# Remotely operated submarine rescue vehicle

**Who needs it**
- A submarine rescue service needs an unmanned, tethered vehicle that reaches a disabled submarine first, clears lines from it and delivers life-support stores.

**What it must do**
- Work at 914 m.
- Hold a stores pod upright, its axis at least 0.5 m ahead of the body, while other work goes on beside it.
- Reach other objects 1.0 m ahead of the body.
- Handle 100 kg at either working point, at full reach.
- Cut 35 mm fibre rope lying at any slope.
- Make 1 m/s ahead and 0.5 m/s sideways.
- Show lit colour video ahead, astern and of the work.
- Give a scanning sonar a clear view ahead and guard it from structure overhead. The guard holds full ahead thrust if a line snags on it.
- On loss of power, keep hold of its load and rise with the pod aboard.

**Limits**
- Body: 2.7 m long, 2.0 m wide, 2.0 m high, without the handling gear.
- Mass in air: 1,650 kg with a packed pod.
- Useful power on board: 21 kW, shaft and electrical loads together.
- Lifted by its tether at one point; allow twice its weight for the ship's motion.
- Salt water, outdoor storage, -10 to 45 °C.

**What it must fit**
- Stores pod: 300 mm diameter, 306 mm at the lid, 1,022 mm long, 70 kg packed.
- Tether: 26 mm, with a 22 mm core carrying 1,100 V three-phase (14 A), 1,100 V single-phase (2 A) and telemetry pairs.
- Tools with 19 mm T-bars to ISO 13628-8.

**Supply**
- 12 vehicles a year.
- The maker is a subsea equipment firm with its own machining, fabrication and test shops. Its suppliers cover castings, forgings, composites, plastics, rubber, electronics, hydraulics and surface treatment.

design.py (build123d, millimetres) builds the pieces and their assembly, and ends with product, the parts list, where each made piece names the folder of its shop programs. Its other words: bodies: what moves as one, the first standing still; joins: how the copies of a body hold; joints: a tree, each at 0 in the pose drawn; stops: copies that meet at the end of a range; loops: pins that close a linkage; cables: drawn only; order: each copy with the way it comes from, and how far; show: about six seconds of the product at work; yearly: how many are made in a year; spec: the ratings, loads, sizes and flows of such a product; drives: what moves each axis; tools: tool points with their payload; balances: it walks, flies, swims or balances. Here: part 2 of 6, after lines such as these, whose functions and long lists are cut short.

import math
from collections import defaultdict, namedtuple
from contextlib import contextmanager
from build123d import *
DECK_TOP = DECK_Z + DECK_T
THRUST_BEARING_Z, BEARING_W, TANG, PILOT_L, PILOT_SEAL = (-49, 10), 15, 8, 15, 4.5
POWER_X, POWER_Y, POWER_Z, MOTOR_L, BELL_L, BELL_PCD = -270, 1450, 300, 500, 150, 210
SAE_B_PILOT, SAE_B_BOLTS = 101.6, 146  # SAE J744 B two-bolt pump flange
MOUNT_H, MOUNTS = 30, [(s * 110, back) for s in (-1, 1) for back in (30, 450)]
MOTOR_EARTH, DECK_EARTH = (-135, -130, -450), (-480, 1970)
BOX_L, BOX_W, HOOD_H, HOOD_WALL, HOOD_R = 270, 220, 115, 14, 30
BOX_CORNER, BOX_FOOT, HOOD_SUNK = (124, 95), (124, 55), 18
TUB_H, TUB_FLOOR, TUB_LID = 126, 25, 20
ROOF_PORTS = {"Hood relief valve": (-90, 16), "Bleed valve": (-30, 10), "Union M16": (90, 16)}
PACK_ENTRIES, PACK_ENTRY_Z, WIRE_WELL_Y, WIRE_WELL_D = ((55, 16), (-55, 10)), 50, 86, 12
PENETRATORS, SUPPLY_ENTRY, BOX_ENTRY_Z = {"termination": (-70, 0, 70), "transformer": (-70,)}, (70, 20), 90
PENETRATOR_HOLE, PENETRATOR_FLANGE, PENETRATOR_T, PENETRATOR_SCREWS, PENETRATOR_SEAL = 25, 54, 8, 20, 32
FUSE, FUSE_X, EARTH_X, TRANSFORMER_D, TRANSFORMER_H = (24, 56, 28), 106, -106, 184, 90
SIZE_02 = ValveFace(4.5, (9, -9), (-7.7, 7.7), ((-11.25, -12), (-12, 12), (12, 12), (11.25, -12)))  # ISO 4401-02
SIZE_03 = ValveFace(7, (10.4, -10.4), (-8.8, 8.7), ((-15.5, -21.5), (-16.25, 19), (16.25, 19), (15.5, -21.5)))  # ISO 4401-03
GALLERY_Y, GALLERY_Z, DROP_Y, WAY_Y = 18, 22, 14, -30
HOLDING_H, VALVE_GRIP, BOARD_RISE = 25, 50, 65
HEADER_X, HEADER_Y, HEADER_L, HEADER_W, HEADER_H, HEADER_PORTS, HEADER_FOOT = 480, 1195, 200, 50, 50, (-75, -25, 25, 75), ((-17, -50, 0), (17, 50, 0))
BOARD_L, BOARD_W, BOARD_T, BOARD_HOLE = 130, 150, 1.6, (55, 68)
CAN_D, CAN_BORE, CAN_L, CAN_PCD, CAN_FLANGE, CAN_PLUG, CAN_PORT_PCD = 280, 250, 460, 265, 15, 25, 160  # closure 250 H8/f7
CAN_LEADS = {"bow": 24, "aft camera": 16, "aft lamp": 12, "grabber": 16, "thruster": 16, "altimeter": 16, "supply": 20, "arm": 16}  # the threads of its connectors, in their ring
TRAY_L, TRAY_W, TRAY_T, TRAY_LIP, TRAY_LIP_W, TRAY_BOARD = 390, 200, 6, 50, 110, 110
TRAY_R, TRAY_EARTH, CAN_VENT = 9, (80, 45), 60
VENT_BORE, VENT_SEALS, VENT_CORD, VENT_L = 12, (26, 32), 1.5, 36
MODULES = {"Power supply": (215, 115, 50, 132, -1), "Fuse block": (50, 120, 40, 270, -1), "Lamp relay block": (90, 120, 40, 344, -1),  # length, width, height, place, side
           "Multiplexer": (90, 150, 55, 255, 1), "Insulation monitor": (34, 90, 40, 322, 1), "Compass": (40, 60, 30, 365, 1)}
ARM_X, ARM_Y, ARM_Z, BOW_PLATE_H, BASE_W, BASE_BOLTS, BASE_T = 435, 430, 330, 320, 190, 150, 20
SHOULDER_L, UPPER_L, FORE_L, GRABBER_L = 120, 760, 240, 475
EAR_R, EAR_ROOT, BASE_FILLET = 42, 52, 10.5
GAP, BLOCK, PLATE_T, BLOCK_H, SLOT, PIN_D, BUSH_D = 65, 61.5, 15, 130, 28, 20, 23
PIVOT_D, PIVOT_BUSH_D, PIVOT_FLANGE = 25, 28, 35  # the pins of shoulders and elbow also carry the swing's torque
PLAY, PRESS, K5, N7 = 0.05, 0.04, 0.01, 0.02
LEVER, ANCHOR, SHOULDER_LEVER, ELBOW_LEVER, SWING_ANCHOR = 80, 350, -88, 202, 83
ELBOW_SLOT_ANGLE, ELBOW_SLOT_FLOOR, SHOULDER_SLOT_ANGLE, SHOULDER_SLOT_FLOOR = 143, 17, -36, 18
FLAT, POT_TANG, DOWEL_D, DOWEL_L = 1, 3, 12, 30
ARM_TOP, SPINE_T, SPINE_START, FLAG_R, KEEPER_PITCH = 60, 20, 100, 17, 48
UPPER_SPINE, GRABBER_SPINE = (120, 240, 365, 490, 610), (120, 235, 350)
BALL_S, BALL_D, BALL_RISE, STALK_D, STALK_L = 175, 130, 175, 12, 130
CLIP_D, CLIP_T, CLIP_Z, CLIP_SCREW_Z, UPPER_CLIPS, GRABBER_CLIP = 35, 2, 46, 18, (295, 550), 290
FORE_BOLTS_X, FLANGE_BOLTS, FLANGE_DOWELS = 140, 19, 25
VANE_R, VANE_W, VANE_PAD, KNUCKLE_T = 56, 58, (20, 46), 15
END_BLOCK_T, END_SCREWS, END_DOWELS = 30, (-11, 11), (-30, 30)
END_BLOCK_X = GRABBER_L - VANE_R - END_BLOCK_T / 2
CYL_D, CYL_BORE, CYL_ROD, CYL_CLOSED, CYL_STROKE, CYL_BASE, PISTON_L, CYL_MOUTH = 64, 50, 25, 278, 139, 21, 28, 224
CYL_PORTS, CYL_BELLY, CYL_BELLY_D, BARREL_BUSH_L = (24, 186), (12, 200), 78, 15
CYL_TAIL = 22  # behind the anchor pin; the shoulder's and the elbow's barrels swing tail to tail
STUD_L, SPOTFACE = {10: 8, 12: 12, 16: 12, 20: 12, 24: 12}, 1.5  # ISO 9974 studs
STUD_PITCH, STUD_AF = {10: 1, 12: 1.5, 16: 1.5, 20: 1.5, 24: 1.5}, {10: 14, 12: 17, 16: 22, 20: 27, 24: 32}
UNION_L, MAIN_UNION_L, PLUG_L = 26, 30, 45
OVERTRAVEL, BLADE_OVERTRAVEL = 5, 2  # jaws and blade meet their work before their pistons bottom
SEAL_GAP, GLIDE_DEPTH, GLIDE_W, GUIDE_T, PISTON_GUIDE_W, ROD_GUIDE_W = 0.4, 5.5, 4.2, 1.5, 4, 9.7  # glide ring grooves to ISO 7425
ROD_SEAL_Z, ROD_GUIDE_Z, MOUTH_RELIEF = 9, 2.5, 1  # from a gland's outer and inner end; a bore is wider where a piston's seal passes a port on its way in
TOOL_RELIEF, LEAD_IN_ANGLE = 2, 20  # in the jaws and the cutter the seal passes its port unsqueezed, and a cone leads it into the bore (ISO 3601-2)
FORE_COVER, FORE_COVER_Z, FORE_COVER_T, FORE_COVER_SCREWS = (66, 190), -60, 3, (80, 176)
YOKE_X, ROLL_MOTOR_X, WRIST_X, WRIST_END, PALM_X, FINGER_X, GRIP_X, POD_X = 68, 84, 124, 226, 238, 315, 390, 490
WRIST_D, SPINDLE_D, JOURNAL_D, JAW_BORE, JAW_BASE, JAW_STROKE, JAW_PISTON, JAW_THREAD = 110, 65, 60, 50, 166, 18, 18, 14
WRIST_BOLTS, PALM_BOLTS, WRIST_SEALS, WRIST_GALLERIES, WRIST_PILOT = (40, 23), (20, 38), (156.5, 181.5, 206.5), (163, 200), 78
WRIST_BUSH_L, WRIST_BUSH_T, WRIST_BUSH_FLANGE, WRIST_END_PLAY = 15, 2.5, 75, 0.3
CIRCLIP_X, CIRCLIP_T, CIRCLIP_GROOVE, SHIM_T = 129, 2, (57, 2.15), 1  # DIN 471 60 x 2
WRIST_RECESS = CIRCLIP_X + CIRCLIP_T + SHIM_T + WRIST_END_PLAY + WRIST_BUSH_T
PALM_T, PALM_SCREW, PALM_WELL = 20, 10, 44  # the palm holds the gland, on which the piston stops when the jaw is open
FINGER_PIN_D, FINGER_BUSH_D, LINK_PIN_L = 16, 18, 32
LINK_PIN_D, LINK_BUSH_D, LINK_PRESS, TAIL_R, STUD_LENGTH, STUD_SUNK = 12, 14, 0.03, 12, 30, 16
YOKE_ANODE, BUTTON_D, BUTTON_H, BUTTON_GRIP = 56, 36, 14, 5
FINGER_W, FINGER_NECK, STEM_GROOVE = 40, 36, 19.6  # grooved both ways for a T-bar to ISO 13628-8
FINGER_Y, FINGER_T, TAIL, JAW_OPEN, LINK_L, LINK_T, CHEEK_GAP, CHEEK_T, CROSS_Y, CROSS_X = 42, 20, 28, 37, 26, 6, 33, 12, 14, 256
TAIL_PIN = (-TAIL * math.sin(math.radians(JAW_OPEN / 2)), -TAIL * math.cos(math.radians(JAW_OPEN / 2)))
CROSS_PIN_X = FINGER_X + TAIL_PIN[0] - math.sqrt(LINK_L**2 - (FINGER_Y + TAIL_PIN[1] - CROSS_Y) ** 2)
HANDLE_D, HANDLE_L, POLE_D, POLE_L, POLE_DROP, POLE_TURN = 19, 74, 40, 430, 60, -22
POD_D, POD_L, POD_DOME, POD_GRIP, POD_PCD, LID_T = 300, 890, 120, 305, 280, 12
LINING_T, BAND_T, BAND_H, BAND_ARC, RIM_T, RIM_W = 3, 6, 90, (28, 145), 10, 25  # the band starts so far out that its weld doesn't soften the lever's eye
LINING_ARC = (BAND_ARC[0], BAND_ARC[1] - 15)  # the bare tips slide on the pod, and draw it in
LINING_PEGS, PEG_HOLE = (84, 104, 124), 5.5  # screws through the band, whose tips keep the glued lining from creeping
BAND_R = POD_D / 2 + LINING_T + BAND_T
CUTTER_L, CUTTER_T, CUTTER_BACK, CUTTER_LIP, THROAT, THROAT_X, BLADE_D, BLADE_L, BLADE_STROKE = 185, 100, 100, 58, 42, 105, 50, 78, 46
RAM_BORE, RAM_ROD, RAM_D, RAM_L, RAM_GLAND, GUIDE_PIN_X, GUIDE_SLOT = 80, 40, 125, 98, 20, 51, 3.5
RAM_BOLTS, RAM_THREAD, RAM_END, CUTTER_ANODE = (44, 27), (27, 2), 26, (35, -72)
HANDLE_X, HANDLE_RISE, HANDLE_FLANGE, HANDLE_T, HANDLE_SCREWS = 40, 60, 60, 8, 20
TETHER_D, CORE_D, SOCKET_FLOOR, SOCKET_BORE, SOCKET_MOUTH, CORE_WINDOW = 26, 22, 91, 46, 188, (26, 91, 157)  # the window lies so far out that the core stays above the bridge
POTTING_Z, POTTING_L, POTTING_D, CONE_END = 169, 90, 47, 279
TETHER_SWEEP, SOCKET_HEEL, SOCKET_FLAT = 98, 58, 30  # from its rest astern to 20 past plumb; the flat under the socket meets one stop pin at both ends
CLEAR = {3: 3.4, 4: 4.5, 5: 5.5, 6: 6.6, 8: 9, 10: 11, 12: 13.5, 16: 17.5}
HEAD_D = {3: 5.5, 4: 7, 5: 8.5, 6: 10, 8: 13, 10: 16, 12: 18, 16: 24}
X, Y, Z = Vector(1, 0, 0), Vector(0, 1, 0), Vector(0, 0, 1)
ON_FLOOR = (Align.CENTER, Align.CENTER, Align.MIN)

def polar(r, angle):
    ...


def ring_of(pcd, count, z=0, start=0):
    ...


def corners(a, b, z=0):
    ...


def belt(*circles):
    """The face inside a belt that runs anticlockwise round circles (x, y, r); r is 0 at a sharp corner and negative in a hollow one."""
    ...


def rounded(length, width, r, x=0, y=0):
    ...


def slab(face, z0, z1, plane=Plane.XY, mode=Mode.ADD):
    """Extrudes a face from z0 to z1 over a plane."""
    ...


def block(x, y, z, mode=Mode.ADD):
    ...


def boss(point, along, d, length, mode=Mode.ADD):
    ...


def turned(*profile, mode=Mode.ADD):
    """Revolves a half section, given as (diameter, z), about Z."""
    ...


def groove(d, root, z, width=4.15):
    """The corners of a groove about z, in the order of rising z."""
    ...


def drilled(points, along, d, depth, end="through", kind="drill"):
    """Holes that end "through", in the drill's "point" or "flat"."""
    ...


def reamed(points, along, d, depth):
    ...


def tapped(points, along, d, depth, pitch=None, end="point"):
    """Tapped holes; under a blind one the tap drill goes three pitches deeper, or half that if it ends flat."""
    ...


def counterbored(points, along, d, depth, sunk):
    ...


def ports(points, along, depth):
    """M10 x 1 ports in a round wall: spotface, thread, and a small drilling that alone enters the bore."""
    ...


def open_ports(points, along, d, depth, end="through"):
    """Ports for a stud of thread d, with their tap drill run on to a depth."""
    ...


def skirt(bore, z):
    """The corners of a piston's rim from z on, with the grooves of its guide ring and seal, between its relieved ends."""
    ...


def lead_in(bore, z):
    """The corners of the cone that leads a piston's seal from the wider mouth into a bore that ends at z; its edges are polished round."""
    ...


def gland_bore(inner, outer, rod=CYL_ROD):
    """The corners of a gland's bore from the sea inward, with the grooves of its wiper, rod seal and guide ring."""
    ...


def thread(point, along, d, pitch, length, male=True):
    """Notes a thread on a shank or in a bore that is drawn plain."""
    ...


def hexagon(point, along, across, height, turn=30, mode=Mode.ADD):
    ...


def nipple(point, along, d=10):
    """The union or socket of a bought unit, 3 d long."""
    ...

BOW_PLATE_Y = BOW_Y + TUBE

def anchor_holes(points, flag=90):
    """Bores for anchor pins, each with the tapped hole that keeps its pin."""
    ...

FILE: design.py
# ---------------------------------------------------------------- Power unit


def keyed(d, z0, z1, key, mode=Mode.ADD):
    boss((0, 0, z0), Z, d, z1 - z0, mode)
    block((-key / 2, key / 2), (0, d / 2 + key / 4), (z0, z1), mode)


def make_motor():
    with BuildPart() as motor:
        turned((42.2, 10), (139, 10), (140 - PLAY, 9), *groove(140 - PLAY, 135, PILOT_SEAL)[::-1], (140 - PLAY, 0), (280, 0), (290, -5), (290, 20 - MOTOR_L), (250, -MOTOR_L), (0, -MOTOR_L), (0, -100), (42.2, -100))
        under = DECK_TOP + MOUNT_H - POWER_Z
        for back in {b for _, b in MOUNTS}:
            block((-135, 135), (under, -90), (-back - 25, -back + 25))
        tapped([(x, under, -back) for x, back in MOUNTS], Y, 10, 28)
        tapped(ring_of(BELL_PCD, 4, 0, 45), -Z, 12, 24)
        tapped([MOTOR_EARTH], X, 5, 10)
        nipple((0, 144, -400), Y, 22)
        nipple((0, 144, -300), Y)
        hexagon((0, 140, -200), Y, 14, 14)  # its bleed screw
    return motor.part


def make_motor_shaft():
    with BuildPart() as shaft:
        boss((0, 0, -99.8), Z, 42, 125)
        keyed(42, 25, 72, 12)
    return shaft.part


BELL_PORTS = [Vector(0, 90, z) for z in (34, 68)]


def make_bell_housing():
    with BuildPart() as bell:  # the pump's case oil runs through it
        turned((142, 0), (238, 0), (240, 1), (240, 15), (238, 16), (180, 16), (180, BELL_L - 1), (178, BELL_L), (SAE_B_PILOT + 2, BELL_L), (SAE_B_PILOT, BELL_L - 1), (SAE_B_PILOT, BELL_L - 35), (140, BELL_L - 35), (140, 1))
        drilled(ring_of(BELL_PCD, 4, 0, 45), Z, CLEAR[12], 16)
        tapped(ring_of(SAE_B_BOLTS, 2, BELL_L), -Z, 12, 24)
        drilled(BELL_PORTS, -Y, 28, SPOTFACE, end="flat")
        tapped([p - Y * SPOTFACE for p in BELL_PORTS], -Y, 16, 19.5, STUD_PITCH[16], end="through")
    return bell.part


def make_coupling():
    with BuildPart() as coupling:
        turned((0, 25), (84, 25), (84, 100), (60, 105), (60, 135), (0, 135))
        keyed(42 - PRESS, 25, 72, 12, Mode.SUBTRACT)
        keyed(22.2, 100, 135, 6.35, Mode.SUBTRACT)
    return coupling.part


PUMP_PORTS, PUMP_DRAIN = ((26, 16), (-26, 22)), (0, 68, 30)  # pressure and suction: place and size


def make_pump():
    pilot = SAE_B_PILOT - PLAY
    with BuildPart() as pump:
        slab(belt((SAE_B_BOLTS / 2, 0, 15), (0, 0, 60), (-SAE_B_BOLTS / 2, 0, 15), (0, 0, 60)), 0, 14)
        turned((0, -9.5), (pilot, -9.5), *groove(pilot, SAE_B_PILOT - 5, -PILOT_SEAL), (pilot, 0), (0, 0))
        slab(rounded(116, 140, 35), 14, 190)
        block((-25, 25), (60, 105), (110, 180))
        drilled(ring_of(SAE_B_BOLTS, 2), Z, CLEAR[12], 14)
        boss((0, 0, -9.5), Z, 22.4, 60, Mode.SUBTRACT)
        for x, size in PUMP_PORTS:
            nipple((x, 68, 62), Y, size)
        nipple(PUMP_DRAIN, Y, 16)
    return pump.part


def make_pump_shaft():
    with BuildPart() as shaft:
        boss((0, 0, -15), Z, 22.2, 65.3)
        keyed(22.2, -50, -15, 6.35)
    return shaft.part


def make_rubber_mount():
    with BuildPart() as mount:
        boss((0, 0, 0), Z, 50, MOUNT_H)
        boss((0, 0, MOUNT_H), Z, 10, 25)
        thread((0, 0, MOUNT_H), Z, 10, 1.5, 25)
        tapped([(0, 0, 0)], Z, 10, 13)
    return mount.part


def make_vessel(d, height, screws, unions, drains=(), fittings=()):
    """A reservoir, compensator, filter or relief valve: an upright pot with unions in its head."""
    with BuildPart() as vessel:
        turned((0, 0), (d, 0), (d, 30), (d - 10, 30), (d - 10, height - 40), (d, height - 40), (d, height - 4), (d - 8, height), (0, height))
        tapped(screws, Z, 8, 23)
        for x, size in unions:
            nipple((x, 0, height), Z, size)
        for x, y, size in drains:
            nipple((x, y, height), Z, size)
        for x, y, size in fittings:
            tapped([(x, y, height)], -Z, size, STUD_L[size] + 3, STUD_PITCH[size])
    return vessel.part


def make_header():
    with BuildPart() as header:  # one shares out the pump's oil, and one gathers it again
        block((-HEADER_W / 2, HEADER_W / 2), (-HEADER_L / 2, HEADER_L / 2), (0, HEADER_H))
        for s in (-1, 1):
            open_ports([(0, s * HEADER_L / 2, GALLERY_Z)], Y * -s, 16, HEADER_L / 2)
        open_ports([(0, y, HEADER_H) for y in HEADER_PORTS], -Z, 16, HEADER_H - GALLERY_Z)
        tapped(HEADER_FOOT, Z, 8, 13)
    return header.part


# ---------------------------------------------------------------- Valve packs and oil-filled boxes


def seal_track(out):
    """The outline of the hood's room, grown by out."""
    return rounded(BOX_L - 2 * HOOD_WALL + 2 * out, BOX_W - 2 * HOOD_WALL + 2 * out, HOOD_R + out)


def box_floor(height):
    slab(rounded(BOX_L, BOX_W, 8), 0, height)
    slab(seal_track(7) - seal_track(3), height - 2.4, height, mode=Mode.SUBTRACT)
    tapped(corners(*BOX_CORNER, height), -Z, 8, 17)
    tapped(corners(*BOX_FOOT), Z, 8, 13)


def stations(bank):
    return [(k - (bank.count - 1) / 2) * bank.pitch for k in range(bank.count)]


def make_manifold(bank):
    top, face, places = bank.height, bank.face, stations(bank)
    with BuildPart() as manifold:
        box_floor(top)
        for s in (-1, 1):  # the pressure gallery lies toward +Y, and the tank gallery toward -Y
            open_ports([(s * BOX_L / 2, t * GALLERY_Y, GALLERY_Z) for t in (-1, 1)], X * -s, 16, BOX_L / 2)
        for dx, s in zip(face.supply, (1, -1)):  # P and T slant down, each to its gallery
            drop = Vector(0, s * DROP_Y, GALLERY_Z - top)
            drilled([(x + dx, 0, top) for x in places], drop.normalized(), face.bore, round(drop.length - 3), end="point")
            for x in places:
                boss((x + dx, 0, top), -drop, face.bore, 2, Mode.SUBTRACT)
        for y, z in zip(face.service, bank.rows):  # A and B go down to their rows, and out at the side
            drilled([(x, y, top) for x in places], -Z, face.bore, top - z, end="point")
            open_ports([(x, -BOX_W / 2, z) for x in places], Y, bank.port, BOX_W / 2 + WAY_Y, "point")
            drilled([(x, WAY_Y, z) for x in places], Y, bank.way, y - WAY_Y, end="point")
        tapped([(x + a, b, top) for x in places for a, b in face.screws], -Z, 5, 12)
        tapped(corners(*BOARD_HOLE, top), -Z, 4, 10)
        for x, d in PACK_ENTRIES:
            drilled([(x, WIRE_WELL_Y, top)], -Z, WIRE_WELL_D, top - PACK_ENTRY_Z + 8, end="point")
            open_ports([(x, BOX_W / 2, PACK_ENTRY_Z)], -Y, d, BOX_W / 2 - WIRE_WELL_Y, "point")
    return manifold.part


def make_box(name):
    front = -BOX_W / 2
    with BuildPart() as box:
        box_floor(TUB_H)
        slab(seal_track(0), TUB_FLOOR, TUB_H, mode=Mode.SUBTRACT)
        tapped([(EARTH_X, 0, TUB_FLOOR)], -Z, 5, 10)
        for x in PENETRATORS[name]:
            drilled([(x, front, BOX_ENTRY_Z)], Y, PENETRATOR_HOLE, HOOD_WALL)
            tapped([(x + a, front, BOX_ENTRY_Z + b) for a, b, _ in corners(PENETRATOR_SCREWS, PENETRATOR_SCREWS)], Y, 5, 9.3)
        if name == "termination":
            tapped(corners(80, 45, TUB_FLOOR), -Z, 4, 10)
        else:
            x, d = SUPPLY_ENTRY
            tapped([(x, front, BOX_ENTRY_Z)], Y, d, HOOD_WALL, STUD_PITCH[d], end="through")
            tapped([(0, 0, TUB_FLOOR)], -Z, 8, 14)
            tapped([(FUSE_X, s * (FUSE[1] / 2 + 7), TUB_FLOOR) for s in (-1, 1)], -Z, 4, 10)
    return box.part


def roof_ports(top, wall):
    for x, d in ROOF_PORTS.values():
        tapped([(x, 0, top)], -Z, d, wall, STUD_PITCH[d], end="through")


def make_box_lid():
    with BuildPart() as lid:
        slab(rounded(BOX_L, BOX_W, 8), 0, TUB_LID)
        drilled(corners(*BOX_CORNER, TUB_LID), -Z, CLEAR[8], TUB_LID)
        roof_ports(TUB_LID, TUB_LID)
    return lid.part


def make_hood():
    with BuildPart() as hood:
        slab(rounded(BOX_L, BOX_W, 8), 0, HOOD_H)
        slab(seal_track(0), 0, HOOD_H - HOOD_WALL, mode=Mode.SUBTRACT)
        drilled(corners(*BOX_CORNER), Z, CLEAR[8], HOOD_H / 2)
        counterbored(corners(*BOX_CORNER, HOOD_H), -Z, 8, HOOD_H / 2, HOOD_SUNK)
        roof_ports(HOOD_H, HOOD_WALL)
    return hood.part


def make_penetrator():
    with BuildPart() as penetrator:  # its O-ring lies in the flange, and its lead is moulded into the boot
        slab(rounded(PENETRATOR_FLANGE, PENETRATOR_FLANGE, 6), 0, PENETRATOR_T)
        turned((0, -HOOD_WALL), (PENETRATOR_HOLE - 2, -HOOD_WALL), (PENETRATOR_HOLE - 0.5, 1 - HOOD_WALL), (PENETRATOR_HOLE - 0.5, 0), (34, 0), (34, 20), (26, PLUG_L), (0, PLUG_L))
        turned((PENETRATOR_SEAL, 0), (PENETRATOR_SEAL + 8, 0), (PENETRATOR_SEAL + 8, 2.4), (PENETRATOR_SEAL, 2.4), mode=Mode.SUBTRACT)
        drilled(corners(PENETRATOR_SCREWS, PENETRATOR_SCREWS), Z, CLEAR[5], PENETRATOR_T)
    return penetrator.part


def make_hood_seal():
    with BuildPart() as seal:
        slab(seal_track(6.5) - seal_track(3.5), -1.5, 1.5)
        fillet(seal.edges().filter_by(Plane.XY), 1.45)
    return seal.part


def valve_face(face, height, reach):
    """The four ports and the four screw holes."""
    drilled([(x, 0, 0) for x in face.supply] + [(0, y, 0) for y in face.service], Z, face.bore, reach, end="flat")
    drilled([(x, y, 0) for x, y in face.screws], Z, CLEAR[5], height)


VALVE, THRUSTER_VALVE = (SIZE_02, 32, 34, 28, 120, VALVE_GRIP - HOLDING_H), (SIZE_03, 46, 56, 40, 170, VALVE_GRIP)


def make_valve(face, width, height, coil_d, length, grip):
    with BuildPart() as valve:
        block((-width / 2, width / 2), (-32, 32), (0, height))
        boss((0, -length / 2, height / 2), Y, coil_d, length)
        valve_face(face, height, 8)
        drilled([(x, y, height) for x, y in face.screws], -Z, HEAD_D[5] + 1, height - grip, end="flat")
    return valve.part


def make_holding_valve():
    with BuildPart() as valve:  # under each arm valve: its checks hold the load, and its reliefs let a knocked arm give way
        block((-16, 16), (-40, 40), (0, HOLDING_H))
        for s in (-1, 1):
            hexagon((0, s * 40, HOLDING_H / 2), Y * s, 17, 14)
        valve_face(SIZE_02, HOLDING_H, HOLDING_H)
    return valve.part


def make_driver_board():
    with BuildPart() as board:
        slab(rounded(BOARD_L, BOARD_W, 3), 0, BOARD_T)
        drilled(corners(*BOARD_HOLE), Z, 4.3, BOARD_T)
    return board.part


def make_transformer():
    with BuildPart() as transformer:
        boss((0, 0, 0), Z, TRANSFORMER_D, TRANSFORMER_H)
        fillet(transformer.edges().filter_by(GeomType.CIRCLE), 18)
        counterbored([(0, 0, TRANSFORMER_H)], -Z, 8, TRANSFORMER_H, TRANSFORMER_H - 68)
    return transformer.part


def make_terminal_strip():
    with BuildPart() as strip:
        block((-88, 88), (-18, 18), (0, 8))
        with Locations((0, 0, 8)), GridLocations(18, 0, 8, 1):
            Box(15, 36, 30, align=ON_FLOOR)
        drilled([(s * 80, 0, 0) for s in (-1, 1)], Z, CLEAR[4], 8)
    return strip.part


# ---------------------------------------------------------------- Electronics can

CAN_SEALS, CAN_RAW_BORE = (7, 17), 240
CAN_PORTS = dict(zip(CAN_LEADS, ring_of(CAN_PORT_PCD, len(CAN_LEADS), -CAN_FLANGE, 180 / len(CAN_LEADS))))


def make_can_tube():
    with BuildPart() as tube:
        turned((CAN_BORE + 2, 0), (CAN_D, 0), (CAN_D, CAN_L), (CAN_BORE + 2, CAN_L), (CAN_BORE, CAN_L - 2), (CAN_BORE, CAN_L - 30), (CAN_RAW_BORE, CAN_L - 33), (CAN_RAW_BORE, 33), (CAN_BORE, 30), (CAN_BORE, 2))
        tapped(ring_of(CAN_PCD, 6), Z, 6, 14)
        tapped(ring_of(CAN_PCD, 6, CAN_L), -Z, 6, 14)
    return tube.part


def make_can_cap(connectors):
    plug = CAN_BORE - 2 * PLAY
    with BuildPart() as cap:
        turned((0, -CAN_FLANGE), (CAN_D - 2, -CAN_FLANGE), (CAN_D, 1 - CAN_FLANGE), (CAN_D, 0), (plug, 0), *[p for z in CAN_SEALS for p in groove(plug, CAN_BORE - 5, z)], (plug, CAN_PLUG - 2), (plug - 2, CAN_PLUG), (0, CAN_PLUG))
        drilled(ring_of(CAN_PCD, 6, -CAN_FLANGE), Z, CLEAR[6], CAN_FLANGE)
        tapped(ring_of(CAN_PCD, 3, -CAN_FLANGE, 30), Z, 6, CAN_FLANGE, end="through")  # three screws here jack it off its seals
        if connectors:
            for lead, d in CAN_LEADS.items():
                open_ports([CAN_PORTS[lead]], Z, d, CAN_FLANGE + CAN_PLUG)
            tapped([(s * 35, TRAY_LIP - 14, CAN_PLUG) for s in (-1, 1)], -Z, 6, 13)
        else:  # lets the air out while the cap goes in, and takes the vacuum test
            tapped([(CAN_VENT, 0, -CAN_FLANGE)], Z, 16, STUD_L[16] + 3, STUD_PITCH[16])
            reamed([(CAN_VENT, 0, -CAN_FLANGE)], Z, VENT_BORE, CAN_FLANGE + CAN_PLUG)
    return cap.part


def make_vent_plug():
    nose = VENT_BORE - PLAY
    with BuildPart() as plug:  # the sea presses its head on to the cap, and two O-rings on its nose seal in the bore
        turned((0, -VENT_L), (nose - 1, -VENT_L), (nose, 0.5 - VENT_L), *[p for z in VENT_SEALS[::-1] for p in groove(nose, VENT_BORE - 2.5, -z, 2.1)], (nose, -STUD_L[16]), (16, -STUD_L[16]), (16, 0), (0, 0))
        hexagon((0, 0, 0), Z, STUD_AF[16], 7)
        thread((0, 0, 0), -Z, 16, STUD_PITCH[16], STUD_L[16])
    return plug.part


def module_screws(length, width, height, place, side):
    return [(s * (width / 2 + 7), place) for s in (-1, 1)]


def make_can_tray():
    bend = TRAY_R + TRAY_T
    with BuildPart() as tray:  # lies along Y, with its lip up at y = 0
        outline = belt((bend, bend, bend), (TRAY_L, 0), (TRAY_L, TRAY_T), (bend, bend, -TRAY_R), (TRAY_T, TRAY_LIP), (0, TRAY_LIP))
        slab(outline, -TRAY_W / 2, TRAY_W / 2, Plane.YZ)
        for s in (-1, 1):
            block((s * TRAY_LIP_W / 2, s * TRAY_W / 2), (0, 20), (0, TRAY_LIP), Mode.SUBTRACT)
        drilled([(s * 35, 0, TRAY_LIP - 14) for s in (-1, 1)], Y, CLEAR[6], TRAY_T)
        tapped([(x, y, 0) for m in MODULES.values() for x, y in module_screws(*m)] + [(x, TRAY_BOARD + y, 0) for x, y, _ in corners(*BOARD_HOLE)], Z, 4, TRAY_T, end="through")
        tapped([(*TRAY_EARTH, 0)], Z, 5, TRAY_T, end="through")
    return tray.part


def make_module(length, width, height, *_):
    with BuildPart() as module:
        block((-width / 2, width / 2), (-length / 2, length / 2), (0, height))
        block((-width / 2 - 13, width / 2 + 13), (-12, 12), (0, 5.5))
        drilled([(s * (width / 2 + 7), 0, 0) for s in (-1, 1)], Z, CLEAR[4], 5.5)
    return module.part


GLAND_THREAD = 55
POTTING = (TETHER_D + 1, POTTING_Z + POTTING_L), (POTTING_D, POTTING_Z)  # the cone narrows toward the pull


def make_socket_resin():
    with BuildPart() as resin:  # holds the tether's aramid yarns, splayed out round its core
        turned((CORE_D, POTTING_Z), *POTTING[::-1], (CORE_D, POTTING_Z + POTTING_L))
    return resin.part


def make_tether_cone():
    mouth, end = SOCKET_MOUTH, CONE_END
    with BuildPart() as cone:  # drawn up against the socket with a hook spanner, with thread lock
        turned((GLAND_THREAD - 2, POTTING_Z), (GLAND_THREAD, POTTING_Z + 1), (GLAND_THREAD, mouth - 3), (GLAND_THREAD - 2.4, mouth - 3), (GLAND_THREAD - 2.4, mouth), (CYL_D, mouth), (CYL_D, end - 32), (CYL_D - 4, end - 30),
               (48, end - 30), (48, end - 20), (52, end - 20), (52, end - 17), (48, end - 10), (48, end - 1), (46, end), (TETHER_D + 4, end), (TETHER_D + 1, end - 3), *POTTING)
        thread((0, 0, POTTING_Z), Z, GLAND_THREAD, 1.5, mouth - 3 - POTTING_Z)
        drilled([(CYL_D / 2, 0, mouth + 20)], -X, 6, 5, end="point")
    return cone.part


def make_tether_socket():
    mouth, (width, low, high) = SOCKET_MOUTH, CORE_WINDOW
    with BuildPart() as socket:
        turned((0, -SOCKET_HEEL), (CYL_D - 4, -SOCKET_HEEL), (CYL_D, 2 - SOCKET_HEEL), (CYL_D, mouth - 0.5), (CYL_D - 1, mouth), (GLAND_THREAD, mouth), (GLAND_THREAD, mouth - 23), (SOCKET_BORE, mouth - 23), (SOCKET_BORE, SOCKET_FLOOR), (0, SOCKET_FLOOR))
        thread((0, 0, mouth), -Z, GLAND_THREAD, 1.5, 20, male=False)
        reamed([(0, -CYL_D / 2, 0)], Y, BUSH_D, CYL_D)
        slab(rounded(width, high - low, 9, 0, (low + high) / 2), 17, CYL_D, Plane.YZ, Mode.SUBTRACT)  # the core leaves here, in a bend of three diameters
        slab(rounded(CYL_D / 2 + 8, 2 * SOCKET_HEEL + 16, 7), -CYL_D, -SOCKET_FLAT, Plane.YZ, Mode.SUBTRACT)
    return socket.part


def make_bend_restrictor():
    with BuildPart() as restrictor:  # goes over the cone's barb, from the cone's end
        turned((46.5, -30), (CYL_D, -30), (CYL_D, 10), (34, 230), (TETHER_D, 230), (TETHER_D, 0), (46.5, 0), (46.5, -9), (51, -16), (51, -20.5), (46.5, -20.5))
    return restrictor.part


# ---------------------------------------------------------------- Arm cylinder, 50/25 x 139, along Z from its anchor pin

GLAND_Z, PISTON_SKIRT = CYL_BASE + PISTON_L + CYL_STROKE, -22.5
ROD_L, EYE_SHANK, ROD_THREAD, ROD_END, ROD_AF, ROD_FLATS, GLAND_SEAL = 190, 39, (18, 1.5), 18, 22, 9, 6  # its ends are alike, in the piston and in the eye
BARREL_PORTS = [Vector(CYL_BELLY_D / 2, 0, z) for z in CYL_PORTS]


def make_cylinder_barrel():
    (start, end), wide = CYL_BELLY, CYL_BORE + MOUTH_RELIEF
    with BuildPart() as barrel:
        turned((0, -CYL_TAIL), (CYL_D - 6, -CYL_TAIL), (CYL_D, 3 - CYL_TAIL), (CYL_D, start - 3), (CYL_BELLY_D, start), (CYL_BELLY_D, end), (CYL_D, end + 3), (CYL_D, CYL_MOUTH - 0.5), (CYL_D - 1, CYL_MOUTH),
               (GLAND_THREAD, CYL_MOUTH), (GLAND_THREAD, CYL_MOUTH - 23), (wide + 1.5, CYL_MOUTH - 23), (wide, CYL_MOUTH - 25), (wide, GLAND_Z - 5), (CYL_BORE, GLAND_Z - 8), (CYL_BORE, CYL_BASE), (0, CYL_BASE))
        thread((0, 0, CYL_MOUTH), -Z, GLAND_THREAD, 1.5, 20, male=False)
        reamed([(0, -CYL_D / 2, 0)], Y, BUSH_D, CYL_D)
        for s in (-1, 1):
            block((-CYL_D, CYL_D), (s * CYL_D / 2, s * CYL_D), (0, CYL_MOUTH), Mode.SUBTRACT)
        ports(BARREL_PORTS, -X, (CYL_BELLY_D - CYL_BORE) / 2 + 1)
    return barrel.part

def make_cylinder_gland():
    wide = CYL_BORE + MOUTH_RELIEF
    plug = wide - PLAY
    with BuildPart() as gland:
        turned((plug - 2, GLAND_Z), (plug, GLAND_Z + 1), *groove(plug, wide - 5, GLAND_Z + GLAND_SEAL), (plug, CYL_MOUTH - 19), (GLAND_THREAD - 2, CYL_MOUTH - 19), (GLAND_THREAD, CYL_MOUTH - 18),
               (GLAND_THREAD, CYL_MOUTH - 3), (GLAND_THREAD - 2.4, CYL_MOUTH - 3), (GLAND_THREAD - 2.4, CYL_MOUTH), (CYL_D, CYL_MOUTH), (CYL_D, CYL_MOUTH + 4), (CYL_D - 2, CYL_MOUTH + 5), *gland_bore(GLAND_Z, CYL_MOUTH + 5))
        thread((0, 0, CYL_MOUTH - 19), Z, GLAND_THREAD, 1.5, 16)
        drilled(ring_of(43, 2, CYL_MOUTH + 5), -Z, 5, 5, end="point")  # for a pin spanner
    return gland.part


def make_cylinder_piston():
    d, pitch = ROD_THREAD
    with BuildPart() as piston:  # its thread is blind, so that no oil can pass along it
        turned((0, -PISTON_L), (CYL_BORE - 3, -PISTON_L), *skirt(CYL_BORE, PISTON_SKIRT), (CYL_BORE - 3, 0), (0, 0))
        tapped([(0, 0, 0)], -Z, d, ROD_END + 2.5, pitch, end="flat")
        drilled(ring_of(32, 2, -PISTON_L), Z, 6, 6, end="point")  # for a pin spanner
    return piston.part


def rod_end(shoulder, length, d, pitch):
    """The corners of a rod's threaded end, with its relief, from the shoulder outward; the length is negative toward -Z."""
    way, neck, tip = math.copysign(1, length), d - 1.5 * pitch, shoulder + length
    thread((0, 0, tip), Z * -way, d, pitch, abs(length) - 2 * pitch)
    return (neck, shoulder), (neck, shoulder + way * 2 * pitch), (d, shoulder + way * 2 * pitch), (d, tip - way * 0.75 * pitch), (neck, tip), (0, tip)


def make_cylinder_rod():
    d = CYL_ROD - PLAY
    with BuildPart() as rod:  # it is held by its flats while piston and eye are drawn up against its shoulders, with thread lock
        turned(*rod_end(0, -ROD_END, *ROD_THREAD)[::-1], (d - 0.6, 0), (d, 0.3), (d, ROD_L - 3), (d - 1.6, ROD_L), *rod_end(ROD_L, ROD_END, *ROD_THREAD))
        for s in (-1, 1):
            slab(rounded(14, 32, 5.5, s * (ROD_AF / 2 + 7)), ROD_L - ROD_FLATS, ROD_L, mode=Mode.SUBTRACT)
    return rod.part


def make_rod_eye():
    half, (d, pitch) = SLOT / 2 - 0.5, ROD_THREAD
    with BuildPart() as eye:  # its thread is blind, so that the bush is backed all round
        slab(belt((0, 0, 22), (-17, -EYE_SHANK), (17, -EYE_SHANK)), -half, half)
        reamed([(0, 0, half)], -Z, BUSH_D, 2 * half)
        tapped([(0, -EYE_SHANK, 0)], Y, d, ROD_END + 2.5, pitch, end="flat")
    return eye.part


# ---------------------------------------------------------------- Arm links

SIDE = GAP / 2 + PLATE_T
EAR_Z = (BLOCK_H + GAP - BLOCK) / 2
SHOULDER_PIN = (SHOULDER_L + polar(LEVER, SHOULDER_LEVER)[0], polar(LEVER, SHOULDER_LEVER)[1])
ELBOW_PIN = polar(LEVER, ELBOW_LEVER)


def pivot_holes(x):
    """A bush seat, with the tapped holes of its keeper or potentiometer."""
    reamed([(x, 0, 0)], Z, PIVOT_BUSH_D, PLATE_T)
    tapped([(x, s * KEEPER_PITCH / 2, 0) for s in (-1, 1)], Z, 5, PLATE_T, end="through")


def flange_bolts(x, z=0):
    return [(x + a, b, z) for a, b, _ in corners(FLANGE_BOLTS, FLANGE_BOLTS)]


def flange_dowels(x, z=0):
    """Two spring pins carry the torque of each flange, and its four screws clamp it."""
    return [(x + s * FLANGE_DOWELS, 0, z) for s in (-1, 1)]


def make_arm_base():
    back, half, r = ARM_Y - BOW_PLATE_Y, BASE_W / 2, BASE_FILLET
    face, tip = back + BASE_T, EAR_R + 1
    with BuildPart() as base:  # plate and ears are one piece, with no weld to soften it; four M16 on a 150 square
        slab(belt((back, -half), (tip, -half), (tip, -EAR_Z), (face + r, r - EAR_Z, -r), (face + r, EAR_Z - r, -r), (tip, EAR_Z), (tip, half), (back, half)), -half, half, Plane.XZ)
        slab(belt((back, -half), (face, -half), (face + r, -EAR_ROOT - r, -r), (0, 0, EAR_R), (face + r, EAR_ROOT + r, -r), (face, half), (back, half)), -half, half, mode=Mode.INTERSECT)
        drilled([(back, y, z) for y, z, _ in corners(BASE_BOLTS / 2, BASE_BOLTS / 2)], X, CLEAR[16], BASE_T)
        reamed([(0, 0, half)], -Z, BUSH_D, BASE_W)
        for s in (-1, 1):
            tapped([(0, t * KEEPER_PITCH / 2, s * half) for t in (-1, 1)], Z * -s, 5, 11)
    return base.part


def make_shoulder_block():
    top, tail, half = BLOCK_H / 2, -LEVER - 22, BLOCK / 2
    with BuildPart() as shoulder:
        outline = belt((SHOULDER_L, 0, 42), (40, top - 10, 10), (-26, top - 8, 8), (-46, half + 12, -12), (tail + 5, half - 5, 5), (tail + 4, SLOT / 2 + 4, 4), (18, 2, -12), (18, -2, -12), (tail + 4, -SLOT / 2 - 4, 4),
                       (tail + 5, 5 - half, 5), (-46, -half - 12, -12), (-26, 8 - top, 8), (62, -top - 30, -30), (*SHOULDER_PIN, 24))
        slab(outline, -half, half, Plane.XZ)
        with Locations(Pos(SHOULDER_L, 0, 0) * Rot(0, -SHOULDER_SLOT_ANGLE, 0)):
            block((SHOULDER_SLOT_FLOOR, 100), (-SLOT / 2, SLOT / 2), (-100, 100), Mode.SUBTRACT)
        reamed([(SHOULDER_L, -half, 0)], Y, PIVOT_D, BLOCK)
        reamed([(SHOULDER_PIN[0], -half, SHOULDER_PIN[1])], Y, PIN_D, BLOCK)
        reamed([(0, 0, top)], -Z, PIN_D, BLOCK_H)
        reamed([(-LEVER, 0, half)], -Z, PIN_D, BLOCK)
        for point, along, depth in SHOULDER_SET_SCREWS:
            tapped([point], along, 6, depth + 2, end="through")
    return shoulder.part


CHEEK_Y, SWING_SEAT, SET_WAY = (SLOT + BLOCK) / 4, 40, X.rotate(Axis.Y, -50)
SHOULDER_SET_SCREWS = [((0, -BLOCK / 2, SWING_SEAT), Y, BLOCK / 2 - PIN_D / 2), ((-LEVER - 22, 0, CHEEK_Y), X, 12), ((SHOULDER_L + SET_WAY.X * 42, CHEEK_Y, SET_WAY.Z * 42), -SET_WAY, 42 - PIVOT_D / 2), ((SHOULDER_PIN[0], CHEEK_Y, SHOULDER_PIN[1] - 24), Z, 14)]
ELBOW_SET_SCREWS = [((0, CHEEK_Y, 42), -Z, 42 - PIVOT_D / 2), ((ELBOW_PIN[0] - 24, CHEEK_Y, ELBOW_PIN[1]), X, 14)]


def make_elbow_block():
    half = BLOCK / 2
    with BuildPart() as elbow:
        slab(belt((0, 0, 42), (*ELBOW_PIN, 24), (FORE_BOLTS_X + 25, -32, 10), (FORE_BOLTS_X + 25, 32, 10)), -half, half, Plane.XZ)
        with Locations(Rot(0, -ELBOW_SLOT_ANGLE, 0)):
            block((ELBOW_SLOT_FLOOR, 150), (-SLOT / 2, SLOT / 2), (-150, 150), Mode.SUBTRACT)
        reamed([(0, -half, 0)], Y, PIVOT_D, BLOCK)
        reamed([(ELBOW_PIN[0], -half, ELBOW_PIN[1])], Y, PIN_D, BLOCK)
        tapped([(x, -half, z) for x, z, _ in flange_bolts(FORE_BOLTS_X)], Y, 10, 18)
        tapped([(x, half, z) for x, z, _ in flange_bolts(FORE_BOLTS_X)], -Y, 10, 18)
        reamed([(x, -half, 0) for x, _, _ in flange_dowels(FORE_BOLTS_X)], Y, DOWEL_D, BLOCK)
        for point, along, depth in ELBOW_SET_SCREWS:
            tapped([point], along, 6, depth + 2, end="through")
    return elbow.part


def make_upper_arm_plate():
    with BuildPart() as plate:
        slab(belt((0, 0, 46), (220, -45, 30), (440, -35, 30), (UPPER_L, 0, 46), (UPPER_L - 130, ARM_TOP - 20, 20), (SPINE_START, ARM_TOP - 20, 20)), 0, PLATE_T)
        pivot_holes(0)
        pivot_holes(UPPER_L)
        anchor_holes([(ANCHOR, 0), (UPPER_L - ANCHOR, 0)], -90)
        drilled([(x, ARM_TOP - SPINE_T / 2, 0) for x in UPPER_SPINE], Z, CLEAR[8], PLATE_T)
        tapped([(x, CLIP_SCREW_Z, 0) for x in UPPER_CLIPS], Z, 6, PLATE_T, end="through")
    return plate.part


def make_grabber_plate():
    end = GRABBER_L - VANE_R
    with BuildPart() as plate:
        slab(belt((0, 0, 46), (230, -55, 25), (end - 10, -70, 10), (end - 10, ARM_TOP - 10, 10), (SPINE_START, ARM_TOP - 20, 20)), 0, PLATE_T)
        pivot_holes(0)
        anchor_holes([(ANCHOR, 0)], -90)
        drilled([(x, ARM_TOP - SPINE_T / 2, 0) for x in GRABBER_SPINE] + [(END_BLOCK_X, z, 0) for z in END_SCREWS], Z, CLEAR[8], PLATE_T)
        reamed([(END_BLOCK_X, z, 0) for z in END_DOWELS], Z, DOWEL_D, PLATE_T)
        tapped([(GRABBER_CLIP, CLIP_SCREW_Z, 0)], Z, 6, PLATE_T, end="through")
    return plate.part


def make_spine(screws, ball=False):
    with BuildPart() as spine:
        block((screws[0] - 20, screws[-1] + 20), (-GAP / 2, GAP / 2), (0, SPINE_T))
        for s in (-1, 1):
            tapped([(x, s * GAP / 2, SPINE_T / 2) for x in screws], Y * -s, 8, 18)
        if ball:
            tapped([(BALL_S, 0, SPINE_T)], -Z, STALK_D, SPINE_T, end="through")
    return spine.part


def make_end_block():
    with BuildPart() as end:
        block((-END_BLOCK_T / 2, END_BLOCK_T / 2), (-GAP / 2, GAP / 2), (-VANE_R, VANE_R))
        drilled([(-END_BLOCK_T / 2, y, z) for y, z, _ in corners(*VANE_PAD)], X, CLEAR[8], END_BLOCK_T)
        reamed([(0, -GAP / 2, z) for z in END_DOWELS], Y, DOWEL_D, GAP)
        for s in (-1, 1):
            tapped([(0, s * GAP / 2, z) for z in END_SCREWS], Y * -s, 8, 18)
    return end.part


def make_forearm_plate():
    with BuildPart() as plate:
        slab(belt((FORE_BOLTS_X, 0, 45), *[(x, FORE_COVER_Z + 10, 10) for x in FORE_COVER], (FORE_L, 0, 45)), 0, PLATE_T)
        tapped([(x, FORE_COVER_Z, PLATE_T / 2) for x in FORE_COVER_SCREWS], Y, 5, 11)
        drilled(flange_bolts(FORE_BOLTS_X) + flange_bolts(FORE_L), Z, CLEAR[10], PLATE_T)
        reamed(flange_dowels(FORE_BOLTS_X) + flange_dowels(FORE_L), Z, DOWEL_D, PLATE_T)
    return plate.part


def fore_cover_screws(z):
    return [(x, s * (BLOCK + PLATE_T) / 2, z) for x in FORE_COVER_SCREWS for s in (-1, 1)]


def make_forearm_cover():
    start, end = FORE_COVER
    with BuildPart() as cover:
        slab(rounded(end - start, BLOCK + 2 * PLATE_T, 4, (start + end) / 2), 0, FORE_COVER_T)
        drilled(fore_cover_screws(0), Z, CLEAR[5], FORE_COVER_T)
    return cover.part


def make_knuckle():
    with BuildPart() as knuckle:
        slab(rounded(2 * VANE_R + 8, 2 * VANE_R + 8, 22), 0, KNUCKLE_T)
        drilled(corners(*VANE_PAD) + corners(*VANE_PAD[::-1]), Z, CLEAR[8], KNUCKLE_T)
    return knuckle.part


def make_vane_case():
    with BuildPart() as case:  # its pad faces +X
        slab(belt((0, 0, VANE_R), (VANE_R, -VANE_R), (VANE_R, VANE_R)), -VANE_W / 2, VANE_W / 2, Plane.XZ)
        boss((0, -VANE_W / 2, 0), Y, 76.2, VANE_W, Mode.SUBTRACT)
        tapped([(VANE_R, y, z) for y, z, _ in corners(*VANE_PAD)], -X, 8, 18)
        for s in (-1, 1):
            nipple((32, s * 12, VANE_R), Z, 7)
    return case.part


def make_vane_shaft():
    with BuildPart() as shaft:
        boss((0, -BLOCK / 2, 0), Y, 76, BLOCK)
        for s in (-1, 1):
            tapped([(x, s * BLOCK / 2, z) for x, z, _ in flange_bolts(0)], Y * -s, 10, 18)
        reamed([(x, -BLOCK / 2, 0) for x, _, _ in flange_dowels(0)], Y, DOWEL_D, BLOCK)
    return shaft.part


def make_pin(length, seat, slotted=False, bore=PIN_D):
    d, half = bore - PLAY, length / 2
    with BuildPart() as pin:
        turned((0, -half), (d - 2, -half), (d, 1 - half), (d, half - 1), (d - 2, half), (0, half))
        slab(rounded(d + 8, 8, 3.5, 0, seat), d / 2 - FLAT, d, Plane.YZ, Mode.SUBTRACT)  # a set screw bears here
        if slotted:
            slab(rounded(d + 8, POT_TANG + 0.1, 1.5), half - 5, half, mode=Mode.SUBTRACT)  # takes a potentiometer's tang
    return pin.part


def make_anchor_pin():
    d, length = PIN_D - PLAY, 2 * SIDE
    with BuildPart() as pin:
        turned((0, -length), (d - 2, -length), (d, 1 - length), (d, 0), (48, 0), (48, 4), (46, 5), (0, 5))
        drilled([(FLAG_R, 0, 5)], -Z, CLEAR[6], 5)
    return pin.part


def make_keeper():
    with BuildPart() as keeper:
        slab(belt((0, KEEPER_PITCH / 2, 9), (0, 0, 19), (0, -KEEPER_PITCH / 2, 9), (0, 0, 19)), 0, 3)
        drilled([(0, s * KEEPER_PITCH / 2, 0) for s in (-1, 1)], Z, CLEAR[5], 3)
    return keeper.part


def make_potentiometer():
    with BuildPart() as case:
        add(make_keeper())
        turned((0, 3), (36, 3), (36, 24), (32, 26), (0, 26))
        boss((0, 0, 0), Z, 6.1, 15, Mode.SUBTRACT)
        nipple((17, 0, 15), X, 6)
    return case.part


def make_potentiometer_shaft():
    with BuildPart() as shaft:
        boss((0, 0, -5), Z, 6, 19.8)
        for s in (-1, 1):
            block((-4, 4), (s * POT_TANG / 2, s * 4), (-5, 0), Mode.SUBTRACT)
    return shaft.part


def make_hose_clip():
    r, rise = CLIP_D / 2 + CLIP_T, CLIP_Z - CLIP_SCREW_Z
    with BuildPart() as clip:  # its screw stands at the origin, and the hoses run along X
        boss((-7.5, rise, r), X, 2 * r, 15)
        block((-7.5, 7.5), (-8, rise), (0, CLIP_T))
        boss((-7.5, rise, r), X, CLIP_D, 15, Mode.SUBTRACT)
        drilled([(0, 0, 0)], Z, CLEAR[6], CLIP_T)
    return clip.part


# ---------------------------------------------------------------- Wrist and hand, the same on both arms but for the fingers and clamp jaws; turned pieces lie along Z

JAW_GLAND_X, JAW_SKIRT = JAW_BASE + JAW_PISTON + JAW_STROKE, JAW_BASE + 3
WRIST_PORTS = [Vector(0, 1, 0) * (WRIST_D / 2) + Z * z for z in WRIST_GALLERIES]


def make_yoke():
    half = BLOCK / 2 + PLATE_T
    with BuildPart() as yoke:
        slab(belt((0, 0, 38), (YOKE_X, -44, 6), (ROLL_MOTOR_X, -50), (ROLL_MOTOR_X, 50), (YOKE_X, 44, 6)), -half, half)
        block((-40, YOKE_X), (-60, 60), (-BLOCK / 2, BLOCK / 2), Mode.SUBTRACT)
        drilled(flange_bolts(0, half), -Z, CLEAR[10], PLATE_T)
        drilled(flange_bolts(0, -half), Z, CLEAR[10], PLATE_T)
        reamed(flange_dowels(0, half), -Z, DOWEL_D, 2 * half)
        drilled([(ROLL_MOTOR_X, y, z) for y, z, _ in corners(*WRIST_BOLTS)], -X, CLEAR[8], ROLL_MOTOR_X - YOKE_X)
        tapped([(YOKE_ANODE, 0, -half)], Z, 6, PLATE_T, end="through")  # the anode's seat is masked
    return yoke.part


def make_roll_motor():
    with BuildPart() as motor:
        turned((0, ROLL_MOTOR_X), (WRIST_D, ROLL_MOTOR_X), (WRIST_D, WRIST_X), (WRIST_PILOT - PLAY, WRIST_X), (WRIST_PILOT - PLAY, WRIST_X + 2), (66, WRIST_X + 2), (66, WRIST_X), (30.2, WRIST_X), (30.2, WRIST_X - 25), (0, WRIST_X - 25))
        drilled(corners(*WRIST_BOLTS, ROLL_MOTOR_X), Z, CLEAR[8], WRIST_X - ROLL_MOTOR_X)
        for s in (-1, 1):
            nipple((s * 10, WRIST_D / 2 - 1, (ROLL_MOTOR_X + WRIST_X) / 2), Y, 7)
    return motor.part


def make_roll_motor_shaft():
    with BuildPart() as shaft:
        boss((0, 0, WRIST_X - 24.8), Z, 30, 24.8 + 10)
        for s in (-1, 1):
            block((s * 5.9, s * 16), (-16, 16), (WRIST_X, WRIST_X + 10), Mode.SUBTRACT)
    return shaft.part


def make_wrist_housing():
    land, rear, front = SPINDLE_D + SEAL_GAP, JOURNAL_D + 2 * WRIST_BUSH_T, SPINDLE_D + 2 * WRIST_BUSH_T
    rear_end, front_end = WRIST_RECESS + WRIST_BUSH_L + 0.5, WRIST_END - WRIST_BUSH_L - 0.5
    grooves = sorted([groove(land, SPINDLE_D + 2 * GLIDE_DEPTH, z, GLIDE_W) for z in WRIST_SEALS] + [groove(land, SPINDLE_D + 4, z, 5) for z in WRIST_GALLERIES], key=lambda g: g[0][1])
    with BuildPart() as housing:  # the spindle turns in two composite bushes, which sea water doesn't harm; between them three rotary seals part the jaw's two oil ways
        turned((WRIST_PILOT + 1, WRIST_X), (WRIST_PILOT, WRIST_X + 0.5), (WRIST_PILOT, WRIST_RECESS), (rear + 1.6, WRIST_RECESS), (rear, WRIST_RECESS + 0.8), (rear, rear_end), (land, rear_end + 1), *[p for g in grooves for p in g],
               (land, front_end), (front, front_end), (front, WRIST_END - 0.8), (front + 1.6, WRIST_END), (WRIST_D - 6, WRIST_END), (WRIST_D, WRIST_END - 3), (WRIST_D, WRIST_X + 1), (WRIST_D - 2, WRIST_X))
        tapped(corners(*WRIST_BOLTS, WRIST_X), Z, 8, 18)
        ports(WRIST_PORTS, -Y, (WRIST_D - SPINDLE_D) / 2 - 1)
        for s in (-1, 1):  # the room behind the bush floods, drains and is rinsed through these
            drilled([(0, s * WRIST_D / 2, WRIST_X + 6.5)], Y * -s, 6, (WRIST_D - WRIST_PILOT) / 2 + 1)
    return housing.part


def make_wrist_spindle():
    back, journal, seat, floor, wide = WRIST_X + 0.5, JOURNAL_D - PLAY, SPINDLE_D - PLAY, JAW_BASE - OVERTRAVEL, JAW_BORE + TOOL_RELIEF
    (root, width), ramp, shoulder = CIRCLIP_GROOVE, WRIST_SEALS[0] - 3, WRIST_END + WRIST_BUSH_T
    with BuildPart() as spindle:  # also the barrel of the jaw cylinder; the circlip's groove passes clear through the seals, and a ramp opens them
        turned((0, back), (journal - 1, back), (journal, back + 0.5), *groove(journal, root, CIRCLIP_X + width / 2, width), (journal, ramp - 3.5), (seat - 2, ramp - 3), (seat, ramp), (seat, shoulder), (103, shoulder), (104, shoulder + 0.5), (104, PALM_X - 0.5), (103, PALM_X),
               (58, PALM_X), (58, PALM_X - 4), (wide + 1.5, PALM_X - 4), (wide, PALM_X - 6), *lead_in(JAW_BORE, JAW_GLAND_X - 3.8), (JAW_BORE, floor), (0, floor))
        slab(belt((0, -16, 6), (0, 16, 6)), back, back + 10, mode=Mode.SUBTRACT)
        tapped(corners(*PALM_BOLTS, PALM_X), -Z, PALM_SCREW, PALM_X - shoulder, end="through")
        drilled([(0, seat / 2, z) for z in (floor + 1.7, JAW_GLAND_X - 0.5)], -Y, 3, 8)  # their mouths are rounded off
    return spindle.part


def make_jaw_piston():
    rod, face = CYL_ROD - PLAY, JAW_BASE + JAW_PISTON
    with BuildPart() as piston:
        turned((0, JAW_BASE), (JAW_BORE - 3, JAW_BASE), *skirt(JAW_BORE, JAW_SKIRT), (JAW_BORE - 3, face), (rod, face), (rod, CROSS_X - 3), (rod - 2.2, CROSS_X), (0, CROSS_X))
        tapped([(0, 0, CROSS_X)], -Z, JAW_THREAD, STUD_SUNK + 2.5, 1.5)
        drilled(ring_of(26, 2, JAW_BASE), Z, 6, 6, end="point")  # a pin spanner screws it on to the crosshead, with thread lock, before the jaw goes into the wrist
    return piston.part


def make_jaw_stud():
    with BuildPart() as stud:  # DIN 976
        turned((0, 0), (JAW_THREAD - 2, 0), (JAW_THREAD, 1), (JAW_THREAD, STUD_LENGTH - 1), (JAW_THREAD - 2, STUD_LENGTH), (0, STUD_LENGTH))
        thread((0, 0, 0), Z, JAW_THREAD, 1.5, STUD_LENGTH)
    return stud.part


def make_jaw_gland():
    wide = JAW_BORE + TOOL_RELIEF
    plug = wide - PLAY
    with BuildPart() as gland:
        turned((plug - 2, JAW_GLAND_X), (plug, JAW_GLAND_X + 1), *groove(plug, wide - 5, JAW_GLAND_X + 7), (plug, PALM_X - 4), (57.6, PALM_X - 4), (57.6, PALM_X), *gland_bore(JAW_GLAND_X, PALM_X))
    return gland.part


PALM_SET_SCREWS = [((FINGER_X + 18, s * FINGER_Y, (CHEEK_GAP + CHEEK_T) / 2), -X, 18 - FINGER_PIN_D / 2) for s in (1, -1)]


def make_palm():
    outer, base = CHEEK_GAP / 2 + CHEEK_T, PALM_X + PALM_T
    with BuildPart() as palm:
        slab(belt((PALM_X, -38), (base, -50, -12), (FINGER_X, -FINGER_Y, 18), (FINGER_X, FINGER_Y, 18), (base, 50, -12), (PALM_X, 38)), -47, 47)
        for z in ((-47, -outer), (-CHEEK_GAP / 2, CHEEK_GAP / 2), (outer, 47)):
            block((base, FINGER_X + 20), (-70, 70), z, Mode.SUBTRACT)
        reamed([(FINGER_X, s * FINGER_Y, outer) for s in (-1, 1)], -Z, FINGER_PIN_D, 2 * outer)
        for point, along, depth in PALM_SET_SCREWS:
            tapped([point], along, 6, depth + 2, end="through")
        drilled([(PALM_X, y, z) for y, z, _ in corners(*PALM_BOLTS)], X, CLEAR[PALM_SCREW], PALM_T)
        drilled([(PALM_X, 0, 0)], X, PALM_WELL, PALM_T, end="point")  # the crosshead draws back into it
    return palm.part


def make_crosshead():
    with BuildPart() as crosshead:
        slab(belt((CROSS_X, 15), (CROSS_X, -15), (CROSS_PIN_X, -CROSS_Y, 11), (CROSS_PIN_X, CROSS_Y, 11)), -FINGER_T / 2, FINGER_T / 2)
        reamed([(CROSS_PIN_X, s * CROSS_Y, FINGER_T / 2) for s in (-1, 1)], -Z, LINK_BUSH_D, FINGER_T)
        tapped([(CROSS_X, 0, 0)], X, JAW_THREAD, STUD_LENGTH - STUD_SUNK + 2.5, 1.5)
    return crosshead.part


def make_jaw_link():
    with BuildPart() as link:  # its pins are pressed in, and turn in the bushes of crosshead and finger
        slab(belt((0, 0, 11.5), (LINK_L, 0, 11.5)), -LINK_T / 2, LINK_T / 2)
        reamed([(x, 0, LINK_T / 2) for x in (0, LINK_L)], -Z, LINK_PIN_D - LINK_PRESS, LINK_T)
    return link.part


def finger_holes():
    reamed([(0, 0, FINGER_T / 2)], -Z, FINGER_BUSH_D, FINGER_T)
    reamed([(*TAIL_PIN, FINGER_T / 2)], -Z, LINK_BUSH_D, FINGER_T)


def make_finger():
    grip, tip, lip = GRIP_X - FINGER_X, 0.5 - FINGER_Y, HANDLE_D / 2 + 2.6
    with BuildPart() as finger:
        outline = belt((0, 0, 17), (*TAIL_PIN, TAIL_R), (22, -34, -12), (grip - 22, tip + 3, 3), (grip - lip - 1, tip + 3, 3), (grip, -FINGER_Y, -HANDLE_D / 2), (grip + lip, tip + 3, 3), (grip + 33, tip + 2, 2), (grip + 29, -29, 6), (55, -18, 20))
        slab(outline, -FINGER_W / 2, FINGER_W / 2)
        for z in (-FINGER_W / 2, FINGER_T / 2):
            slab(rounded(80, 96, 9, FINGER_NECK - 40, -10), z, z + (FINGER_W - FINGER_T) / 2, mode=Mode.SUBTRACT)
        slab(rounded(100, STEM_GROOVE, 7, grip, 0), FINGER_Y - STEM_GROOVE / 2, FINGER_Y, Plane.XZ, Mode.SUBTRACT)
        finger_holes()
    return finger.part


def arc_strip(r0, r1, start, end):
    """A sector of a ring about the pod's axis, between angles that count from the wrist."""
    point = lambda r, angle: Vector(*polar(r, 180 - angle))
    arc = lambda r: Edge.make_three_point_arc(point(r, start), point(r, (start + end) / 2), point(r, end))
    return Face(Wire([arc(r0), Edge.make_line(point(r0, end), point(r1, end)), arc(r1), Edge.make_line(point(r1, start), point(r0, start))]))


def make_clamp_lever():
    centre = Vector(POD_X - FINGER_X, -FINGER_Y)
    out = lambda r, angle: (centre.X + polar(r, 180 - angle)[0], centre.Y + polar(r, 180 - angle)[1])
    with BuildPart() as lever:
        slab(belt((0, 0, 17), (*TAIL_PIN, TAIL_R), out(BAND_R - 8, 22), out(BAND_R - 8, 70), out(BAND_R + 8, 70), (*out(BAND_R + 10, 36), 44)), -FINGER_T / 2, FINGER_T / 2)
        boss(centre - Z * FINGER_T, Z, 2 * BAND_R, 2 * FINGER_T, Mode.SUBTRACT)
        finger_holes()
    return lever.part


PEG_WAYS = [Vector(*polar(1, 180 - angle)) for angle in LINING_PEGS]


def make_clamp_band():
    with BuildPart() as band:
        slab(arc_strip(BAND_R - BAND_T, BAND_R, *BAND_ARC), -BAND_H / 2, BAND_H / 2)
        for out in PEG_WAYS:
            tapped([out * BAND_R], -out, 5, BAND_T + 0.5, end="through")
    return band.part


def make_clamp_rim():
    with BuildPart() as rim:
        slab(arc_strip(BAND_R, BAND_R + RIM_W, *BAND_ARC), -RIM_T / 2, RIM_T / 2)
    return rim.part


def make_clamp_tip():
    with BuildPart() as tip:  # it ties the two rims together at the jaw's end
        block((0, RIM_W), (RIM_T - BAND_H / 2, BAND_H / 2 - RIM_T), (0, RIM_T))
    return tip.part


def make_clamp_lining():
    with BuildPart() as lining:
        slab(arc_strip(POD_D / 2, POD_D / 2 + LINING_T, *LINING_ARC), -BAND_H / 2, BAND_H / 2)
        for out in PEG_WAYS:
            drilled([out * BAND_R], -out, PEG_HOLE, BAND_T + LINING_T + 1)
    return lining.part


# ---------------------------------------------------------------- Rope cutter

RAM_SHOULDER = 2


def make_cutter_body():
    half, r = CUTTER_T / 2, THROAT / 2
    with BuildPart() as body:  # the throat opens toward +Y, and the blade sweeps its floor
        slab(belt((0, CUTTER_LIP), (0, -CUTTER_BACK), (CUTTER_L - 10, 10 - CUTTER_BACK, 10), (CUTTER_L - 10, CUTTER_LIP - 10, 10),
                  (THROAT_X + r + 6, CUTTER_LIP - 6, 6), (THROAT_X, r + 2 - BLADE_D / 2, -r), (THROAT_X - r - 14, CUTTER_LIP - 6, 6)), -half, half)
        drilled([(0, 0, 0)], X, BLADE_D, THROAT_X + r + 20, end="flat")
        tapped([(0, y, z) for y, z, _ in corners(*RAM_BOLTS)], X, 12, 28)
        counterbored([(CUTTER_L, 0, 0)], -X, 8, CUTTER_L - THROAT_X - r - 20, 13)
        tapped([(HANDLE_X + x, -CUTTER_BACK, z) for x, z, _ in corners(HANDLE_SCREWS, HANDLE_SCREWS)], Y, 8, 19)
        tapped([(*CUTTER_ANODE, half)], -Z, 6, 13)
        reamed([(GUIDE_PIN_X, 0, half)], -Z, 6, half - BLADE_D / 2 + 3)
    return body.part


def make_cutter_handle():
    with BuildPart() as handle:  # T-bar to ISO 13628-8
        slab(rounded(HANDLE_FLANGE, HANDLE_FLANGE, 8), 0, HANDLE_T)
        boss((0, 0, 0), Z, HANDLE_D, HANDLE_RISE)
        boss((-HANDLE_L / 2, 0, HANDLE_RISE), X, HANDLE_D + 0.2, HANDLE_L)
        drilled(corners(HANDLE_SCREWS, HANDLE_SCREWS), Z, CLEAR[8], HANDLE_T)
    return handle.part
